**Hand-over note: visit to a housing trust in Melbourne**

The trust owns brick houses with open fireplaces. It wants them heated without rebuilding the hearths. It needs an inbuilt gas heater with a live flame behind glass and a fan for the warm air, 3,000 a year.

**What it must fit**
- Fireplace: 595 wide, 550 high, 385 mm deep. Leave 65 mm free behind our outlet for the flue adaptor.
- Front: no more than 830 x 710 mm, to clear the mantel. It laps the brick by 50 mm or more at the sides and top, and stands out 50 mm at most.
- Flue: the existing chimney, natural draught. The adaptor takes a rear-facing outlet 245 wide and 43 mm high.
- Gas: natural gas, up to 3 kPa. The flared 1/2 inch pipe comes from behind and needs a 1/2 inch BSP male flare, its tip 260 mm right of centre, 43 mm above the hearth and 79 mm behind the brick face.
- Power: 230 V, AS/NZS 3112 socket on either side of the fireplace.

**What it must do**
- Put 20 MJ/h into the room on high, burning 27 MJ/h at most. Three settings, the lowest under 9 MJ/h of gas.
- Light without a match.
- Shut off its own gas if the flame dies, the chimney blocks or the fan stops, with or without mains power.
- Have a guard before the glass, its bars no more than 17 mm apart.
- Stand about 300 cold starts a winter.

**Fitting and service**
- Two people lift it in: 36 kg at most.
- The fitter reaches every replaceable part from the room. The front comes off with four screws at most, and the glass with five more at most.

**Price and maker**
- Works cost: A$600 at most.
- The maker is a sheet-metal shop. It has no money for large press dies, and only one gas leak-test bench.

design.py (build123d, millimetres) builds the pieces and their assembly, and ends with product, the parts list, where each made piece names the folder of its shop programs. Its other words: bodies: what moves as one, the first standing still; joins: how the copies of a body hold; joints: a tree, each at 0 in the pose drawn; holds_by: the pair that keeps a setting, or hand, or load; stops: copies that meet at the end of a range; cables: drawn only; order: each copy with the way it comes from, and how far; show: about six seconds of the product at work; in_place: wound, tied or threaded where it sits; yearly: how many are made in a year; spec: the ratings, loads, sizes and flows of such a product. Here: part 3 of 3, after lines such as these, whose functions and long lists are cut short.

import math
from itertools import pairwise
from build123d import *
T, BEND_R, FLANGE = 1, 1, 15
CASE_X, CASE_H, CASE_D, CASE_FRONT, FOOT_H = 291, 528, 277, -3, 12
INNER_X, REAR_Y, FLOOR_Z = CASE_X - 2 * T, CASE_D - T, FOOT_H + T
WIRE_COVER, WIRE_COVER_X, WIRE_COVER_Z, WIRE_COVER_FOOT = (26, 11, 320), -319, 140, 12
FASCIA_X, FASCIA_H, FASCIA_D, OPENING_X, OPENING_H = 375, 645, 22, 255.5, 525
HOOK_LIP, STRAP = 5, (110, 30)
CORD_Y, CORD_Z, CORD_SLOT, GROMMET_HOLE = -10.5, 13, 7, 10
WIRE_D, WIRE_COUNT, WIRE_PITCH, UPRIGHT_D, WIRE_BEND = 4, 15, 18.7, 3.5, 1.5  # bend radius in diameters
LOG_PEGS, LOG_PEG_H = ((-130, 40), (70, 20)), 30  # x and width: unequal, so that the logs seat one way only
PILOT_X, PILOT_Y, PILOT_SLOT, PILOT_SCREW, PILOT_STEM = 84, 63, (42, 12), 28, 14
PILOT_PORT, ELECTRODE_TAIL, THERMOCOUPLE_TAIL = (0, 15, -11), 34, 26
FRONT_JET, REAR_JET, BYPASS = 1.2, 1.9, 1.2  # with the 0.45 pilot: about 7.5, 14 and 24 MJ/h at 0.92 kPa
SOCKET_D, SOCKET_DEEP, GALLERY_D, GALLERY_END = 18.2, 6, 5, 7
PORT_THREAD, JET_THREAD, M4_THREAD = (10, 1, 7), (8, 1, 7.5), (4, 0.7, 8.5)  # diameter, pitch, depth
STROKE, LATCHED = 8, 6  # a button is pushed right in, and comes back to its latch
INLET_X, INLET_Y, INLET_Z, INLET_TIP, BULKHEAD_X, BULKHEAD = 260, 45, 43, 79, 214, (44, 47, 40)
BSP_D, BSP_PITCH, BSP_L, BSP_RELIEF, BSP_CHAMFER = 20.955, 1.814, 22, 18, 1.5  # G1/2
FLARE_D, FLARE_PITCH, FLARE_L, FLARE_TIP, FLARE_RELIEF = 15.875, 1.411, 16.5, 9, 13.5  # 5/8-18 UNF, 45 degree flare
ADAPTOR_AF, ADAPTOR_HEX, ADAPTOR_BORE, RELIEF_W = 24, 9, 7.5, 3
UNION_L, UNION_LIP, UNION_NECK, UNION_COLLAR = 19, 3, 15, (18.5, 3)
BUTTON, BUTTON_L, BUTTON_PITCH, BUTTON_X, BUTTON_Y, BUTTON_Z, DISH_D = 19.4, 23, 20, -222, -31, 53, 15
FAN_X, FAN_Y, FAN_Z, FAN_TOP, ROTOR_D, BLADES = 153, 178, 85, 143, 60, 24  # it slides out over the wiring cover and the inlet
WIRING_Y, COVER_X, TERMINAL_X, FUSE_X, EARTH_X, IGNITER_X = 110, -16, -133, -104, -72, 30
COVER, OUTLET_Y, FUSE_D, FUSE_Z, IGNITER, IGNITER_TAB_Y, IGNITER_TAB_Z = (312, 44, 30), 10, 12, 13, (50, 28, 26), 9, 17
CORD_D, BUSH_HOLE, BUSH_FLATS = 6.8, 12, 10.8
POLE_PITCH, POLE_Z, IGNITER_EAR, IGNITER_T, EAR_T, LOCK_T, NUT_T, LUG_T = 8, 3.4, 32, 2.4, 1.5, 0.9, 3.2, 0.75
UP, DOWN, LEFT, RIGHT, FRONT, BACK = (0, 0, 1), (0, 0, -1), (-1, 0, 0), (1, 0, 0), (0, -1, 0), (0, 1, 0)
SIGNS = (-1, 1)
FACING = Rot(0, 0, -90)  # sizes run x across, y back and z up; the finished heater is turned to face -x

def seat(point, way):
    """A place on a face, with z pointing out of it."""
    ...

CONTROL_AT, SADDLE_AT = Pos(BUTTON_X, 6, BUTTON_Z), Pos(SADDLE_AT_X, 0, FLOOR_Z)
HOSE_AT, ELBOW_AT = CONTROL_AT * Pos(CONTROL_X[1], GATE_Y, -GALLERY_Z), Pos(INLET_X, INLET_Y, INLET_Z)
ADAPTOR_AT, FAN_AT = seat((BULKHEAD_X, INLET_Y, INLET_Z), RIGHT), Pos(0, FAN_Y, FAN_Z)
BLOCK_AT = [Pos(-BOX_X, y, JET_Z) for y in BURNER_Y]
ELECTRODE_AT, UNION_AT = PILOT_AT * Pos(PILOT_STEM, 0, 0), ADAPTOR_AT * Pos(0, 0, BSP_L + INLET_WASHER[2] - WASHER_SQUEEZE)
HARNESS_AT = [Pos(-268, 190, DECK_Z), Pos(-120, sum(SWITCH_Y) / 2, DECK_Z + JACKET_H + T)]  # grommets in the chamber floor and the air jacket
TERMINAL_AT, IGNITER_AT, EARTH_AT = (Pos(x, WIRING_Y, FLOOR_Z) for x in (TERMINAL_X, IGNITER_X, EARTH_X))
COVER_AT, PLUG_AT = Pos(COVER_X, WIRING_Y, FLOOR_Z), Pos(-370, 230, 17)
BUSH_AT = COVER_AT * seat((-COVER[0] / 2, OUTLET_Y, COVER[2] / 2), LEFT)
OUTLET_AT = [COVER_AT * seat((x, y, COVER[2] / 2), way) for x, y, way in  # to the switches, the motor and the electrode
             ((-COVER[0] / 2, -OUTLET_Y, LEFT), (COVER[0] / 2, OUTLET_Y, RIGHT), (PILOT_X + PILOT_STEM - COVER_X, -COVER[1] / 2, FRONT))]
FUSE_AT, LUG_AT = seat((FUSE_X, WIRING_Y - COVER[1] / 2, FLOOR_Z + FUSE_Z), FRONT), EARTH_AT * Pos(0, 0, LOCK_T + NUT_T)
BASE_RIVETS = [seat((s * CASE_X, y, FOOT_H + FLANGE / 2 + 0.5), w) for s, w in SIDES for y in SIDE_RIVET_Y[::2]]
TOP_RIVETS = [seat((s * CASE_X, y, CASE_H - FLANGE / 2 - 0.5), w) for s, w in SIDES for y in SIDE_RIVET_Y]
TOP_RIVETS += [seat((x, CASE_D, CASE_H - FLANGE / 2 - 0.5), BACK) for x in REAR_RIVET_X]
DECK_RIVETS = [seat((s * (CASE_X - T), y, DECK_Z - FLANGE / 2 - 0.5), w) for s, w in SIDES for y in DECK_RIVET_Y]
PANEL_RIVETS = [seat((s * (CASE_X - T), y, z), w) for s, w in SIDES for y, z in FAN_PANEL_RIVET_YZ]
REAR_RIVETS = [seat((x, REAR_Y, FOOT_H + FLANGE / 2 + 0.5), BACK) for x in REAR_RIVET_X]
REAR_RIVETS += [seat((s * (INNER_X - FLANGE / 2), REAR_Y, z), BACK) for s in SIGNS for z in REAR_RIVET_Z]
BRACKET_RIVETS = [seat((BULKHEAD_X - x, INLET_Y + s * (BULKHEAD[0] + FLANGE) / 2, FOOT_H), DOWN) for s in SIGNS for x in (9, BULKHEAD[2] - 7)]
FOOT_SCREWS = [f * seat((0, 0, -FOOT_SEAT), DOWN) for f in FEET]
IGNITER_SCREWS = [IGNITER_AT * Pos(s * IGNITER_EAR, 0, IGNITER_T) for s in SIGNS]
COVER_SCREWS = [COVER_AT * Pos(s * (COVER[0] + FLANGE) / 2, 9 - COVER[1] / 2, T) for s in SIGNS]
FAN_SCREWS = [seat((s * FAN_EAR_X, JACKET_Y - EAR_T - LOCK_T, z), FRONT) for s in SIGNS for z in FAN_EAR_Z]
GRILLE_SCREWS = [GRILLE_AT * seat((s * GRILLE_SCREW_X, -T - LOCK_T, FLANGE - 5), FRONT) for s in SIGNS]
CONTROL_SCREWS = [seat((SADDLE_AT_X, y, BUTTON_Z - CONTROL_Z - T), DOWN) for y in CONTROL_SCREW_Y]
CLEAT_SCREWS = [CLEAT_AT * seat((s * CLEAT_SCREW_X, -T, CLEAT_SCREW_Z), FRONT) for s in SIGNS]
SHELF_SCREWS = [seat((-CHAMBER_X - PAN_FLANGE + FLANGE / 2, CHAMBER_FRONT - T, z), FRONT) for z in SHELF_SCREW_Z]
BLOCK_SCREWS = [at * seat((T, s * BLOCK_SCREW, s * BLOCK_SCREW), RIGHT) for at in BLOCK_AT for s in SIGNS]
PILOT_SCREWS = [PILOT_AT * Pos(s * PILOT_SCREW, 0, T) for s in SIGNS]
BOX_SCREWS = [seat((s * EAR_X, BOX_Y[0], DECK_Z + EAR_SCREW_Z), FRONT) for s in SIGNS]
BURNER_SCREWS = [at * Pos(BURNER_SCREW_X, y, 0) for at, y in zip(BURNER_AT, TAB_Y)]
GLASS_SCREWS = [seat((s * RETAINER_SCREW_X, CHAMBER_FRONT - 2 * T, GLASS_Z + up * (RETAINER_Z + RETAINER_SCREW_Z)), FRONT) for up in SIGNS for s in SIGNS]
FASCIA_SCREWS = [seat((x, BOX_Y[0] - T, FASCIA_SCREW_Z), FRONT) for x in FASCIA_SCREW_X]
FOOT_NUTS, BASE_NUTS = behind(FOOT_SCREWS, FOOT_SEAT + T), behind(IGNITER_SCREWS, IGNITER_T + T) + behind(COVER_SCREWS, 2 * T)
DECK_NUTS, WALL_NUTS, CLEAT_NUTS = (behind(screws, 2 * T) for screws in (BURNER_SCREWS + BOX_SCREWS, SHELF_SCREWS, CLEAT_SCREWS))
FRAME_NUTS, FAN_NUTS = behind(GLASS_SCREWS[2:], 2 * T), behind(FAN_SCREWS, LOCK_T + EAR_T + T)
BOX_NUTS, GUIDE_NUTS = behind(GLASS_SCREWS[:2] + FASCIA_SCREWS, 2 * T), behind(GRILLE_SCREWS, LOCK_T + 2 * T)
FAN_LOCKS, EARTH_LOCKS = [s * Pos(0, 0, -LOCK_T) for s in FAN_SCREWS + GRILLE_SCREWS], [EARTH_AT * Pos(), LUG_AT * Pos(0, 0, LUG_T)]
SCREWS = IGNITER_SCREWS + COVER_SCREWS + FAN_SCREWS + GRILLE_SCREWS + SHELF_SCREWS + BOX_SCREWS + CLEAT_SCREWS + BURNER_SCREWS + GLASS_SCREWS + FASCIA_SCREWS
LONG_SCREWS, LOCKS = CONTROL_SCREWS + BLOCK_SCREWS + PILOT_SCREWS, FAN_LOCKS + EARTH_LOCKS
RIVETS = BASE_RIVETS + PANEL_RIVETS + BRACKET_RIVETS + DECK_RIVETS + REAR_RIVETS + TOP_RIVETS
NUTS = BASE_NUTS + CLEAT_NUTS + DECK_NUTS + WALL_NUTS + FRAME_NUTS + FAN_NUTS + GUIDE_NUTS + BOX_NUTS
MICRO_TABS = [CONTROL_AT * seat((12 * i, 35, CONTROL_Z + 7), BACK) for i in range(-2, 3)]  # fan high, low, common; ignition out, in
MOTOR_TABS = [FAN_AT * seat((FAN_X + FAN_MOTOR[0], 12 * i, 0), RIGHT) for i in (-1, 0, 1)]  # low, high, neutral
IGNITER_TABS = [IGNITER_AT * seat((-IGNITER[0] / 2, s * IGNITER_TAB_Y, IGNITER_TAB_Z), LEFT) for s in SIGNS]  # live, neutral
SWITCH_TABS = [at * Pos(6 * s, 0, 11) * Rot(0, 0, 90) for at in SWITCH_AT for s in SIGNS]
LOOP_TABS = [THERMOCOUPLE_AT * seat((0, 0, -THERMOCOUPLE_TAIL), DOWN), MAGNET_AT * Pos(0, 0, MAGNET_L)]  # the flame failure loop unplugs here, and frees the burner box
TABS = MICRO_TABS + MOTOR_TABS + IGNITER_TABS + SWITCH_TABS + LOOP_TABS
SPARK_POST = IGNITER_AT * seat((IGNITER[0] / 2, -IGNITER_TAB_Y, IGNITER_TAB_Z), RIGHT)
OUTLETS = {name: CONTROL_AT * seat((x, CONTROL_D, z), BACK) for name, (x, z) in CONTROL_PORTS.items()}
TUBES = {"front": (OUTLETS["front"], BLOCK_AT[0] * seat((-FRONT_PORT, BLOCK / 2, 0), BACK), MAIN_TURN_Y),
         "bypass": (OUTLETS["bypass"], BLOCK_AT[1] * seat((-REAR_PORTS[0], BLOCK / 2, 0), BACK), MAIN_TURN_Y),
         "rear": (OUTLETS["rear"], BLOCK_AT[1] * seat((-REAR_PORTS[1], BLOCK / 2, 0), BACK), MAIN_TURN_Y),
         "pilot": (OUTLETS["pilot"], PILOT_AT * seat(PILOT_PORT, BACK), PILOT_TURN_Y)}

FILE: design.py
# ---------------------------------------------------------------- the product

SETS = {"Screw": SCREWS, "Long screw": LONG_SCREWS, "Foot screw": FOOT_SCREWS, "Rivet": RIVETS, "Clinch nut": NUTS, "Foot nut": FOOT_NUTS, "Lock washer": LOCKS, "Receptacle": TABS}
FASTENERS = {id(s): f"{name}-{i}" for name, seats in SETS.items() for i, s in enumerate(seats, 1)}


def many(name, count):
    return [f"{name}-{i + 1}" for i in range(count)]

def facing(v):
    return Vector(v).rotate(Axis.Z, FACING.orientation.Z)


def put(way, travel, *copies):
    return {"put": list(copies), "from": facing(way), "travel": travel}


def start(*copies):
    return {"put": list(copies)}


def along(copy, *path):
    return {"put": [copy], "path": [facing(v) for v in path]}


def drive(seats, travel=14):
    """One step for each direction that these fasteners come from."""
    ways = {}
    for s in seats:
        ways.setdefault(tuple(round(v) for v in Plane(s).z_dir), []).append(FASTENERS[id(s)])
    return [put(way, travel, *copies) for way, copies in ways.items()]


def reach_in(seats):
    """Screws that come in through the chamber's window."""
    return [along(FASTENERS[id(s)], (0, 0, 30), (-0.1 * s.position.X, -160, 0)) for s in seats]


def group(name, *steps):
    return {"group": name, "steps": list(steps)}


def joined(how, first, *others):
    return [[first, other, how] for other in others]


def made(material, finish, *names, **more):
    return {name: {"folder": name.lower().replace(" ", "_"), "material": material, "finish": finish, **more} for name in names}


def bought(name, material, finish, grams, *threads, **more):
    return {"bought": name, "material": material, "finish": finish, "grams": grams, "threads": list(threads), **more}


def thread(male, d, pitch, at, z0, z1):
    return {"male": male, "d": d, "pitch": pitch, "from": (at * Pos(0, 0, z0)).position, "to": (at * Pos(0, 0, z1)).position}


def female(at, d, pitch, depth):
    return thread(False, d, pitch, at, 0, -depth)


def lead(finish, *points, d=2.4):
    """A cable through these points."""
    p = [facing(q) for q in points]
    return {"d": d, "finish": finish, "through": [["frame", q, (p[min(i + 1, len(p) - 1)] - p[max(i - 1, 0)]).normalized()] for i, q in enumerate(p)]}


def on(at, *point):
    return (at * Pos(*point)).position


def pole(side, i):
    """Terminal strip: live -1, earth 0, neutral 1; the cord comes to side -1."""
    return [on(TERMINAL_AT, side * x, i * POLE_PITCH, POLE_Z) for x in (6, 16)]


def tab(at):
    """From a tab's tip out through its receptacle."""
    return [on(at, 0, 0, z) for z in (9, 18, 22)]


def bundle(at, i, count, *heights):
    """One of several leads through a grommet."""
    return [on(at * Rot(0, 0, 360 * i / count), 2 * (count > 1), 0, z) for z in heights]


def outlet(side, i):
    """Out of the terminal cover: five leads at its left end, three at its right, and the spark lead."""
    return bundle(OUTLET_AT[side], i, (5, 3, 1)[side], -10, -4, 3, 8)


def to_microswitch(i):
    """Up behind the control, and over it to a tab."""
    x = MICRO_TABS[i].position.X
    return [(-186, 96 + 3 * (4 - i), 44), (-188, 96 + 3 * (4 - i), 78), (x + 8, 90 + 3 * (4 - i), 88), *tab(MICRO_TABS[i])[::-1]]


def duct(i):
    """Along the terminal cover, behind the spark generator."""
    return [(x, WIRING_Y + 17.5, FLOOR_Z + 12 + 3 * i) for x in (-40, 0, 60, 100)]


def to_motor(i):
    """Round the motor's end to a tab."""
    y = MOTOR_TABS[i].position.Y
    return [*duct(i), *outlet(1, i), (185, 124 + 3 * i, 40), (228 + 3 * i, 138, 72), (238 + 3 * i, y - 12, FAN_Z), *tab(MOTOR_TABS[i])[::-1]]


def riser(i):
    """From a tab on the switch bracket, over the air jacket, down the wire cover, and in along the left side; its slack for service is left out"""
    x, y, z, top, low = WIRE_COVER_X - 7.5 + 5 * i, HARNESS_AT[1].position.Y + 6 - 4 * i, 510 - 4 * i, CASE_H - 7, 60 + 4 * i
    down = [(x, -8, WIRE_COVER_Z + h) for h in (WIRE_COVER[2] + 8, WIRE_COVER[2] - 20, 20, -10)]
    return [*tab(SWITCH_TABS[i]), *bundle(HARNESS_AT[1], i, 4, -10, -4, 3), (-134, y, top), (-200, y, top), (-256, y, top), (-278, 70, z), (-279, 8, z), (-290, -8, z), *down,
            (-300, -9, low + 12), (-286, -6, low), (-282, 12, low), (-282, 80, low)]


def from_hood(i):
    """From a tab of the spill switch down through the chamber floor."""
    return [*tab(SWITCH_TABS[4 + i]), on(SWITCH_TABS[4 + i], 0, 0, 44) + Vector(0, -8, -10), *bundle(HARNESS_AT[0], i, 2, 40, 8, -8, -24)]


def fuse(s):
    return [on(FUSE_AT, 2.5 * s, 0, z) for z in (-30, -35)]


def gas_way(burner, bore, *stages):
    """From the inlet to a jet; the last of these buttons opens and shuts it."""
    pressed = dict.fromkeys(stages, LATCHED)
    return {"of": "natural gas", "bar": 0.03, "in": facing((INLET_X, INLET_TIP - 3, INLET_Z)), "out": facing(on(BLOCK_AT[burner], 1 - SOCKET_DEEP, 0, 0)),
            "open": pressed, "shut": pressed | {stages[-1]: 0}, "bore": bore}


GALVANISED, STAINLESS = "galvanised steel DX51D", "stainless steel 430"
ALUMINISED, ALUMINISED_TUBE = "steel DC01", "mild steel S235"  # bought hot-dip aluminised on both faces, +AS120 to EN 10346; named by the base steel
CONTROL = "three-button gas control, 1 kPa regulator, flame failure valve with tab terminal, interlock that feeds the pilot alone while the ignition button is held in, push-push latches with 2 mm overtravel, 6 mm D stems, momentary ignition and fan speed microswitches 250 V 5 A"
UNION = "brass union elbow, flat-faced G1/2 swivel nut to 1/2 BSP male flare"
PILOT = "pilot assembly, 0.45 jet, with tab-ended thermocouple and spark electrode"
FAN = "tangential fan 60 x 300, 230 V 28 W, two speeds, with thermal fuse"
STAGES = ("ignition", "medium", "high")
CORD_END = on(BUSH_AT, 0, 0, -11)
EARTH_LOOP = [(-151, 123, 32), (-145, 118, 36), (-148, 112, 32), (-153, 112, 24)]
LEGS, WIRES = ("Fascia left leg-1", "Fascia right leg-1"), many("Guard wire", WIRE_COUNT)
RAILS = ["Bottom rail-1", "Badge rail-1", "Vent strip-1", "Louvre-1", "Louvre-2", "Guard ledge-1"]
WALLS = ("Left chamber wall-1", "Right chamber wall-1")
TUBE_NAMES = [f"{name.capitalize()} tube" for name in TUBES]
FLARE_THREAD = (RELIEF_W, FLARE_L - (FLARE_D - FLARE_TIP) / 2)

product = {
    "name": "Inbuilt gas flame fire heater",
    "yearly": 3000,
    "pieces": {
        **made(GALVANISED, "zinc steel", "Base", "Left side", "Right side", "Rear panel", "Top panel", "Top front panel", "Fan panel", "Fan guide", "Fan grille",
               "Control bracket", "Control cleat", "Inlet bracket", "Terminal cover", "Switch bracket", "Wire cover"),
        **made(ALUMINISED, "dark grey paint", "Chamber floor", "Firebox", "Left chamber wall", "Right chamber wall", "Air jacket", "Centre stay", "Glass frame",
               "Heat shield", "Hood baffle", "Draught hood", "Flue spigot half", "Glass retainer", "Runner", "Burner box"),
        **made("rubber EPDM", "black rubber", "Pipe plug"),
        **made(ALUMINISED_TUBE, "dark grey paint", "Flue tube"),
        **made(STAINLESS, "stainless steel", "Fascia head", "Fascia left leg", "Fascia right leg", "Mitre strap", "Louvre", "Vent strip", "Badge rail",
               "Bottom rail", "Button plate", "End plate", "Guard ledge"),
        **made("stainless steel 304", "stainless steel", "Guard wire", "Guard upright", "Guard post", "Front burner", "Rear burner", "Burner tray", "Mixing tube"),
        **made("aluminium 6061-T6", "aluminium", "Front injector block", "Rear injector block"),
        **made("aluminium 3003-H14", "aluminium", *TUBE_NAMES),
        **made("brass C360", "brass", "Inlet adaptor", threads=[thread(True, BSP_D, BSP_PITCH, Pos(), RELIEF_W, BSP_L),
                                                                thread(True, FLARE_D, FLARE_PITCH, seat((0, 0, -ADAPTOR_HEX), DOWN), *FLARE_THREAD)]),
        **made("PBT-GF30", "black plastic", "Button"),
        **made("PBT-GF30", "black plastic", "Badge"),
        "Glass": bought("glass-ceramic pane 490 x 264 x 4, ground edges", "glass", "clear", 1320),
        "Glass tape": bought("glass-fibre felt tape 32 x 2.5, laid in high-temperature cement", "glass-fibre felt", "black felt", 50),
        "Logs": bought("ceramic fibre log set", "ceramic fibre", "#8a7560 paint", 750),
        "Granules": bought("ceramic ember granules", "ceramic", "#2b2623 paint", 30),
        "Wall seal": bought("self-adhesive silicone foam strip 15 x 3", "silicone foam", "black rubber", 25),
        "Foot": bought("rubber foot 25 x 12, screw hole M5, 14 kg", "rubber", "black rubber", 6),
        "Gas control": bought(CONTROL, "aluminium", "aluminium", 750, thread(True, FLARE_D, FLARE_PITCH, CONTROL_AT.inverse() * HOSE_AT * seat((0, 0, 0), RIGHT), *FLARE_THREAD),
                              *[female(CONTROL_AT.inverse() * p, *PORT_THREAD) for p in OUTLETS.values()],
                              *[female(CONTROL_AT.inverse() * s * Pos(0, 0, -T), *M4_THREAD) for s in CONTROL_SCREWS]),
        "Valve spindle": bought(CONTROL, "brass", "brass", 35),
        "Microswitches": bought(CONTROL, "phenolic", "black plastic", 16),
        "Pilot burner": bought(PILOT, "brass", "brass", 150, female(seat(PILOT_PORT, BACK), *PORT_THREAD), *[female(Pos(s * PILOT_SCREW, 0), *M4_THREAD) for s in SIGNS]),
        "Thermocouple": bought(PILOT, "copper", "copper", 20),
        "Electrode": bought(PILOT, "alumina ceramic", "white glazed ceramic", 10),
        "Spark boot": bought("push-on silicone boot for a 6 mm spark electrode, 4 mm terminal, 20 kV", "silicone", "red rubber", 2),
        "Front jet": bought("gas jet M8x1, 1.20 mm", "brass", "brass", 5, thread(True, 8, 1, Pos(), -6, 0)),
        "Rear jet": bought("gas jet M8x1, 1.90 mm", "brass", "brass", 5, thread(True, 8, 1, Pos(), -6, 0)),
        "Bypass orifice": bought("gas restrictor insert for 6 mm tube, 1.20 mm", "brass", "brass", 0.6),
        "Test point": bought("gas pressure test nipple M10x1, with sealing screw", "brass", "brass", 11, thread(True, 10, 1, Pos(), -6.5, 0)),
        "Test point washer": bought("flat sealing ring DIN 7603 10 x 14 x 1, aluminium, for M10", "aluminium", "aluminium", 0.2),
        "Inlet washer": bought("flat gas washer 11 x 18.5 x 2.5, NBR", "rubber NBR", "black rubber", 0.6),
        "Tube nut": bought("gas tube nut M10x1 with break-off olive, 6 mm", "brass", "brass", 8, thread(True, 10, 1, Pos(), -5.5, 2)),
        "Gas hose": bought("corrugated stainless gas hose DN8, swivel flare nuts 5/8-18 UNF", "stainless steel 304", "stainless steel", 140,
                           *[thread(False, FLARE_D, FLARE_PITCH, at, RELIEF_W + 1, FLARE_THREAD[1]) for at in (seat((0, 0, 0), RIGHT), HOSE_AT.inverse() * ADAPTOR_AT * seat((0, 0, -ADAPTOR_HEX), DOWN))]),
        "Back nut": bought("brass back nut G1/2", "brass", "brass", 14, thread(False, BSP_D, BSP_PITCH, Pos(), 0, 7)),
        "Inlet elbow": bought(UNION, "brass", "brass", 125, thread(True, BSP_D, BSP_PITCH, seat((0, 0, 0), BACK), 15, INLET_TIP - INLET_Y - 4)),
        "Union nut": bought(UNION, "brass", "brass", 42, thread(False, BSP_D, BSP_PITCH, Pos(), UNION_LIP - UNION_L, -UNION_COLLAR[1])),
        "Flare nut": bought("brass flare nut 1/2 BSP", "brass", "brass", 45, thread(False, BSP_D, BSP_PITCH, Pos(), 0, 15)),

        "Fan": bought(FAN, "zinc steel", "zinc steel", 1150),
        "Fan rotor": bought(FAN, "aluminium", "aluminium", 150),
        "Fan switch": bought("snap-disc thermal switch, closes at 50 C, 250 V 10 A", "phenolic", "black plastic", 6),
        "Overheat switch": bought("bimetal disc thermal cut-out, 150 C, opens when hot, gold contacts", "phenolic", "black plastic", 6),
        "Spill switch": bought("bimetal disc flue spillage cut-out, 140 C, opens when hot, gold contacts", "phenolic", "black plastic", 6),
        "Spark generator": bought("spark generator 230 V 1 W, 15 kV", "PBT-GF30 V0", "black plastic", 60),
        "Terminal strip": bought("mains terminal block, 3 ways, 450 V 24 A", "pa6", "white plastic", 7),
        "Cord bushing": bought("snap-in nylon cord grip and strain relief for 6.8 mm cord, holds 120 N", "pa6", "black plastic", 1.4),
        "Fuse holder": bought("panel fuse holder M12x1 with fuse 5 x 20, T 1 A 250 V", "phenolic", "black plastic", 6, thread(True, FUSE_D, 1, Pos(), -10, 0)),
        # what springs in a receptacle is the brass contact inside the sleeve
        "Receptacle": bought("crimp receptacle 6.3 mm in a silicone sleeve", "silicone", "white rubber", 1.2, flexible=True),
        "Button ring": bought("knob spring clip ring for an 8 mm boss, 6 x 0.5, free bore 7.7", "spring steel", "blackened steel", 0.6, flexible=True),
        "Lock washer": bought("spring lock washer M4, DIN 127 B, 4.1 x 7.6 x 0.9", "zinc steel", "zinc steel", 0.2),
        "Earth terminal": bought("earth ring lug M4, 0.75 mm2", "copper, tinned", "tin", 1),
        "Mains plug": bought("mains plug AS/NZS 3112, 10 A, 1.5 m cord 3 x 0.75 mm2", "pvc", "black plastic", 60),
        **{name: bought("rubber grommet for a 10 mm hole, 10 x 7, 1 mm panel", "rubber", "black rubber", 0.7, flexible=True) for name in ("Cord grommet", "Cover grommet")},
        "Harness grommet": bought("silicone grommet for a 10 mm hole, 10 x 7, 1 mm panel, 200 C", "silicone", "red rubber", 0.7, flexible=True),
        "Rivet": bought("steel blind rivet 3.2 x 6, dome, zinc steel, grip 0.5 to 3", "mild steel", "zinc steel", 0.6, set=True),
        "Screw": {"bought": "ISO7045 M4x6"}, "Long screw": {"bought": "ISO7045 M4x8"}, "Foot screw": {"bought": "ISO7045 M5x8"}, "Foot nut": {"bought": "CLINCH M5"},
        "Fuse holder nut": {"bought": "ISO4035 M12x1"}, "Clinch nut": {"bought": "CLINCH M4"}, "Earth stud": {"bought": "STUD M4x12"}, "Earth nut": {"bought": "ISO4032 M4"},
        "Switch screw": {"bought": "TAPPING 2.9x6.5"}, "Terminal screw": {"bought": "TAPPING 2.2x6.5"},
    },
    "bodies": {"frame": ["Base-1"], "rotor": ["Fan rotor-1"], **{stage: [f"Valve spindle-{i}", f"Button-{i}", f"Button ring-{i}"] for i, stage in enumerate(STAGES, 1)}},
    "joins": [
        # self-clinching nuts and stud: the sheet flows into their undercuts, which are drawn as plain shanks
        *[[FASTENERS[id(s)], sheet, "press"] for sheet, nuts in (("Base-1", BASE_NUTS + FOOT_NUTS), ("Control cleat-1", CLEAT_NUTS), ("Chamber floor-1", DECK_NUTS), (WALLS[0], WALL_NUTS),
                                                                  ("Glass frame-1", FRAME_NUTS), ("Fan panel-1", FAN_NUTS), ("Fan guide-1", GUIDE_NUTS), ("Burner box-1", BOX_NUTS)) for s in nuts],
        ["Earth stud-1", "Base-1", "press"],
        # a button pushes on its stem, but it is the ring's squeeze on the slit boss that keeps it there
        *[[f"Button-{i}", f"{other}-{i}", how] for i in (1, 2, 3) for other, how in (("Valve spindle", "press"), ("Button ring", "clamp"))],
        ["Cord bushing-1", "Terminal cover-1", "snap"],

        *[[FASTENERS[id(s)], unit, "clamp"] for unit, seats in (("Microswitches-1", MICRO_TABS), ("Fan-1", MOTOR_TABS), ("Spark generator-1", IGNITER_TABS),
                                                                 ("Fan switch-1", SWITCH_TABS[:2]), ("Overheat switch-1", SWITCH_TABS[2:4]), ("Spill switch-1", SWITCH_TABS[4:]),
                                                                 ("Thermocouple-1", LOOP_TABS[:1]), ("Gas control-1", LOOP_TABS[1:])) for s in seats],
        ["Spark boot-1", "Electrode-1", "press"], *joined("press", "Pipe plug-1", "Fan panel-1", "Rear panel-1"),
        # the olive breaks off its nut and bites into the tube, and the nut stays free to turn; drawn as one
        *[[f"Tube nut-{2 * i + k}", f"{name}-1", "crimp"] for i, name in enumerate(TUBE_NAMES) for k in (1, 2)],
        # spot welds
        ["Top front panel-1", "Top panel-1", "weld"], ["Fan guide-1", "Fan panel-1", "weld"], ["Heat shield-1", "Firebox-1", "weld"],
        ["Control cleat-1", "Base-1", "weld"], ["Wire cover-1", "Left side-1", "weld"], ["Centre stay-1", "Firebox-1", "weld"],
        *joined("weld", "Chamber floor-1", "Air jacket-1", *many("Runner", 2)), *joined("weld", "Air jacket-1", "Centre stay-1", *WALLS),
        *joined("weld", "Draught hood-1", *many("Flue spigot half", 2)),
        *[[f"Mitre strap-{i}", other, "weld"] for i, leg in enumerate(LEGS, 1) for other in (leg, "Fascia head-1")],
        # resistance welds at the guard's crossings
        *[[w, u, "weld"] for w in WIRES for u in many("Guard upright", 4) + many("Guard post", 2)],
        # continuous, gas-tight seams wherever the fire borders on room air; the chamber is leak tested before it is painted
        *joined("weld", "Chamber floor-1", "Firebox-1", *WALLS), *joined("weld", "Glass frame-1", "Firebox-1", *WALLS),
        *joined("weld", "Firebox-1", *WALLS, *many("Flue tube", 3)), *joined("weld", "Air jacket-1", *many("Flue tube", 3), "Hood baffle-1", "Draught hood-1"),
        [*many("Flue spigot half", 2), "weld"],
        *joined("weld", "Burner tray-1", "Front burner-1", "Mixing tube-1"), *joined("weld", "Burner tray-2", "Rear burner-1", "Mixing tube-2"),
        # TIG tacks behind the fascia
        *[[rail, leg, "weld"] for rail in RAILS for leg in LEGS],
        *[[plate, rail, "weld"] for plate in ("Button plate-1", "End plate-1") for rail in RAILS[:2]],
        # stove cement under the tape; badge and wall seal are self-adhesive
        ["Glass tape-1", "Glass-1", "glue"], ["Badge-1", "Badge rail-1", "glue"], *joined("glue", "Wall seal-1", "Left side-1", "Right side-1", "Top front panel-1"),
        # laid in loose
        ["Logs-1", "Chamber floor-1", "rests"], ["Granules-1", "Front burner-1", "rests"],
    ],
    "joints": [
        # held at STROKE, the right spindle sparks and holds the magnet valve open; back at LATCHED, the spark stops and only the thermocouple holds that valve.
        # A second push frees a spindle. The control's latches, springs, magnet valve and pilot interlock are left out
        *[{"name": stage, "type": "slide", "on": "frame", "moves": stage, "at": facing(on(CONTROL_AT, (2 - i) * BUTTON_PITCH, 0, 0)), "axis": facing(BACK), "range": [0, STROKE],
           "holds_by": [f"Valve spindle-{i}", "Gas control-1"]} for i, stage in enumerate(STAGES, 1)],
        {"name": "fan", "type": "hinge", "on": "frame", "moves": "rotor", "at": facing(FAN_AT.position), "axis": facing(RIGHT)},
    ],
    "stops": [{"joint": stage, "at": end, "between": [f"Valve spindle-{i}", "Gas control-1"]} for i, stage in enumerate(STAGES, 1) for end in (0, STROKE)],
    "cables": [
        # the 1.5 m cord leaves by either leg; drawn short, with its plug behind the fascia
        lead("black rubber", on(PLUG_AT, 0, -48, 0), (-372, 140, 5), (-396, 50, 5), (-406, 8, 9), *[(-FASCIA_X + x, CORD_Y, CORD_Z) for x in (-14, -4, 6, 20)], (-305, -12, 18),
             (-287, -9, 21), (-280, 4, 21), (-279, 50, 18), (-277, 100, 18), (-255, WIRING_Y + OUTLET_Y, 19), *[on(BUSH_AT, 0, 0, z) for z in (20, 8, -4)], CORD_END, d=CORD_D),
        # the earth core lies in a loop, so that it is the last to pull tight if the cord slips
        *[lead(colour, CORD_END, *loop, *pole(-1, i)[::-1], d=1.8) for i, colour, loop in ((-1, "brown plastic", []), (0, "green plastic", EARTH_LOOP), (1, "blue plastic", []))],
        lead("green plastic", *pole(1, 0), *[on(LUG_AT, x, 0, 1.65) for x in (-24, -18, -12)], d=1.8),
        lead("brown rubber", *pole(1, -1), (-115, 112, 24), (-113, 123, 26), *fuse(-1)[::-1]),
        # the harness is double insulated: silicone in a glass-fibre sleeve. Ignition: fuse, microswitch, spark generator, neutral
        lead("brown rubber", *fuse(1), (-112, 124, 36), (-135, 106, 35), *outlet(0, 0), *to_microswitch(4)),
        lead("white rubber", *tab(IGNITER_TABS[0]), (-70, 102, 37), (-135, 102, 37), *outlet(0, 1), *to_microswitch(3)),
        lead("blue rubber", *tab(IGNITER_TABS[1]), (-60, 122, 24), (-96, 120, 17), *pole(1, 1)[::-1]),
        lead("red rubber", *[on(SPARK_POST, 0, 0, z) for z in (10, 20)], *outlet(2, 0), *[on(ELECTRODE_AT, 0, 0, -ELECTRODE_TAIL - z) for z in (22, 14, 8)], d=3),
        # fan: fuse, thermal switch, speed microswitch, motor, neutral
        lead("brown rubber", *riser(0), (-274, 106, 34), (-245, 110, 26), (-205, 108, 26), *outlet(0, 2)[::-1], (-135, 109, 32), (-112, 127, 33), *fuse(1)[::-1]),
        lead("white rubber", *riser(1), (-274, 102, 84), (-245, 106, 94), (-224, 84, 92), *tab(MICRO_TABS[2])[::-1]),
        *[lead(colour, *to_microswitch(1 - i)[::-1], *outlet(0, 3 + i)[::-1], (-135, 99 - 3 * i, 36), (-96, 106 + 4 * i, 37), *to_motor(i))
          for i, colour in enumerate(("red rubber", "black rubber"))],
        lead("blue rubber", *pole(1, 1), (-96, 124, 18), *to_motor(2)),
        # flame failure, in 2.5 mm2 copper: thermocouple, spill switch, overheat switch, magnet; the loop returns through the pilot tube
        lead("yellow rubber", *from_hood(0), (-225, 172, 70), (-180, 140, 56), (-120, 104, 54), (30, 78, 46), (60, 68, 43), *tab(LOOP_TABS[0])[::-1], d=3),
        lead("yellow rubber", *riser(3), (-282, 150, 90), *from_hood(1)[::-1], d=3),
        lead("yellow rubber", *riser(2), (-278, 150, 56), (-245, 166, 44), (-206, 156, 40), *tab(LOOP_TABS[1])[::-1], d=3),
    ],
    "order": [
        # the installer screws the wall flanges to the fireplace before he hangs the fascia; his screws are left out
        start("Base-1"), group("cleat", start("Control cleat-1"), *drive(CLEAT_NUTS)), put(UP, 20, "@cleat"),
        *drive(BASE_NUTS + FOOT_NUTS), put(DOWN, 20, "Earth stud-1"), put(DOWN, 20, *many("Foot", 4)), *drive(FOOT_SCREWS),
        *drive(EARTH_LOCKS[:1]), put(UP, 20, "Earth nut-1"), put(UP, 20, "Earth terminal-1"), *drive(EARTH_LOCKS[1:]), put(UP, 20, "Earth nut-2"),
        put(UP, 40, "Spark generator-1", "Terminal strip-1"), put(UP, 25, *many("Terminal screw", 2)), *drive(IGNITER_SCREWS + IGNITER_TABS),
        group("cover", start("Terminal cover-1"), put(FRONT, 40, "Fuse holder-1"), put(BACK, 30, "Fuse holder nut-1"), put(LEFT, 20, "Cord bushing-1"),
              *[put(way, 20, f"Cover grommet-{i}") for i, way in enumerate((LEFT, RIGHT, FRONT), 1)]),
        put(UP, 40, "@cover"), *drive(COVER_SCREWS),
        group("left side", start("Left side-1"), put(FRONT, 20, "Wire cover-1")), put(UP, 30, "@left side"), put(UP, 30, "Right side-1"), *drive(BASE_RIVETS),
        group("guide", start("Fan guide-1"), *drive(GUIDE_NUTS)),
        group("fan panel", start("Fan panel-1"), *drive(FAN_NUTS), put(FRONT, 50, "@guide")),
        along("@fan panel", (0, -25, 0), (0, 0, 530)), *drive(PANEL_RIVETS),
        group("hood", start("Draught hood-1"), put(FRONT, 100, "Flue spigot half-1"), put(FRONT, 100, "Flue spigot half-2")),
        group("frame", start("Glass frame-1"), *drive(FRAME_NUTS)), group("left wall", start(WALLS[0]), *drive(WALL_NUTS)),
        group("chamber", start("Chamber floor-1"), *drive(DECK_NUTS), put(DOWN, 30, *many("Runner", 2)), put(UP, 40, "Firebox-1"), put(BACK, 70, *many("Flue tube", 3)),
              put(FRONT, 200, "Heat shield-1"), put(BACK, 240, "@left wall"), put(BACK, 240, WALLS[1]), put(UP, 90, "Centre stay-1"), put(BACK, 240, "Air jacket-1"),
              put(BACK, 40, "Hood baffle-1"), put(BACK, 60, "@hood"), put(FRONT, 40, "@frame"),
              put(UP, 360, *many("Harness grommet", 2)), put(LEFT, 90, "Spill switch-1"), put(LEFT, 14, *many("Switch screw", 6)[4:]), *drive(SWITCH_TABS[4:])),
        put(UP, 390, "@chamber"), *drive(DECK_RIVETS),
        put(BACK, 60, "Rear panel-1"), *drive(REAR_RIVETS),
        group("top", start("Top panel-1"), put(FRONT, 30, "Top front panel-1")), put(UP, 40, "@top"), *drive(TOP_RIVETS),
        along("Wall seal-1", (0, 5, 0), (0, 0, 630)),
        # the case is closed: all that follows goes in from the front, and comes out that way for service
        put(FRONT, 240, "Fan-1", "Fan rotor-1"), put(FRONT, 210, "Fan grille-1"), *drive(FAN_LOCKS), *drive(FAN_SCREWS + GRILLE_SCREWS + MOTOR_TABS),
        group("switches", start("Switch bracket-1"), put(RIGHT, 50, "Fan switch-1", "Overheat switch-1"), put(RIGHT, 14, *many("Switch screw", 4)), *drive(SWITCH_TABS[:4])),
        put(FRONT, 180, "@switches"), *drive(SHELF_SCREWS),
        group("control", start("Gas control-1", "Microswitches-1", *many("Valve spindle", 3)), put(DOWN, 20, "Control bracket-1"), *drive(CONTROL_SCREWS + MICRO_TABS)),
        group("front block", start("Front injector block-1"), put(RIGHT, 20, "Front jet-1"), put(FRONT, 20, "Test point washer-1"), put(FRONT, 20, "Test point-1")),
        group("rear block", start("Rear injector block-1"), put(RIGHT, 20, "Rear jet-1")),
        *[group(name, start(f"{name}-1"), put(FRONT, 40, f"Tube nut-{2 * i + 1}", f"Tube nut-{2 * i + 2}"), *[put(FRONT, 12, "Bypass orifice-1")] * (name == "Bypass tube"))
          for i, name in enumerate(TUBE_NAMES)],
        group("inlet", start("Inlet bracket-1"), put(LEFT, 30, "Inlet adaptor-1"), put(RIGHT, 30, "Back nut-1"), put(RIGHT, 30, "Inlet washer-1"),
              put(RIGHT, 30, "Inlet elbow-1", "Union nut-1"), put(BACK, 30, "Flare nut-1")),
        group("gas train", start("Burner box-1"), *drive(BOX_NUTS), along("@front block", (-2, 0, 0), (0, 12, 0), (-80, 0, 0)), put(LEFT, 30, "@rear block"), *drive(BLOCK_SCREWS),
              put(DOWN, 90, "Pilot burner-1", "Thermocouple-1", "Electrode-1"), *drive(PILOT_SCREWS), put(DOWN, 30, "Spark boot-1"),
              put(BACK, 110, "@Front tube"), put(BACK, 80, "@Bypass tube"), put(BACK, 80, "@Rear tube"), put(BACK, 80, "@Pilot tube"), put(FRONT, 60, "@control"),
              put(RIGHT, 30, "Gas hose-1"), put(RIGHT, 30, "@inlet")),
        # the gas train is leak tested on the bench and goes in whole; for service the hose is undone, and the inlet stays on the base
        put(FRONT, 170, "@gas train"), *drive(BOX_SCREWS + CLEAT_SCREWS + BRACKET_RIVETS), *drive(LOOP_TABS),
        along("Pipe plug-1", (0, -122, 0), (0, 0, 35), (0, -180, 0)),  # passes over the inlet elbow
        *[step for i, name in enumerate(("Front burner", "Rear burner"), 1) for step in (
            group(name, start(f"Burner tray-{i}"), put(LEFT, 240, f"Mixing tube-{i}"), put(UP, 50, f"{name}-1")), along(f"@{name}", (8, 0, 0), (0, 0, 60), (0, -160, 0)))],
        *reach_in(BURNER_SCREWS), along("Granules-1", (0, 0, 20), (0, -80, 0)), along("Logs-1", (0, 0, LOG_PEG_H + 5), (0, -200, 0)),
        group("glass", start("Glass-1"), {"put": ["Glass tape-1"], "in_place": "wound"}),
        put(FRONT, 40, "@glass"), put(FRONT, 40, *many("Glass retainer", 2)), *drive(GLASS_SCREWS),
        group("guard", start("Guard upright-1"), put(FRONT, 30, *WIRES), put(BACK, 30, *many("Guard upright", 4)[1:], *many("Guard post", 2))),
        group("fascia", start(LEGS[0]), put(RIGHT, 30, *RAILS), put(RIGHT, 30, "@guard"), put(RIGHT, 30, LEGS[1]), put(UP, 140, "Fascia head-1"),
              put(BACK, 40, *many("Mitre strap", 2), "Button plate-1", "End plate-1"), put(FRONT, 20, "Badge-1"), put(DOWN, 30, *many("Cord grommet", 2))),
        *[group(f"button {i}", start(f"Button-{i}"), put(BACK, 25, f"Button ring-{i}")) for i in (1, 2, 3)],
        *[put(FRONT, 40, f"@button {i}") for i in (1, 2, 3)], along("@fascia", (0, 0, HOOK_LIP), (0, -80, 0)), *drive(FASCIA_SCREWS, 40),
        put(BACK, 40, "Mains plug-1"),  # comes moulded on the cord, which is wired in before the cover is closed
    ],
    "show": [{"move": {"ignition": STROKE}, "seconds": 0.6}, {"light": True, "seconds": 0.6}, {"move": {"ignition": LATCHED}, "seconds": 0.2},
             *[{"move": {stage: to}, "seconds": time} for stage in STAGES[1:] for to, time in ((STROKE, 0.4), (LATCHED, 0.2))],
             {"move": {"fan": 1800}, "seconds": 2, "steady": True},
             *[{"move": {stage: to}, "seconds": time} for stage in STAGES[::-1] for to, time in ((STROKE, 0.2), (0, 0.3))]],
    "spec": {"size": [None, None, FASCIA_H], "volts": 230, "watts": 29, "mates": [["Inlet elbow-1", "G1/2"]],
             "hot": {"Logs-1": 700, "Firebox-1": 400, **dict.fromkeys(WALLS, 300), "Glass-1": 300, "Front burner-1": 300, "Rear burner-1": 300, "Pilot burner-1": 120, "Burner box-1": 80},
             "flows": [gas_way(0, FRONT_JET, "ignition"), gas_way(1, BYPASS, "ignition", "medium"), gas_way(1, REAR_JET, "ignition", "high")]},
}
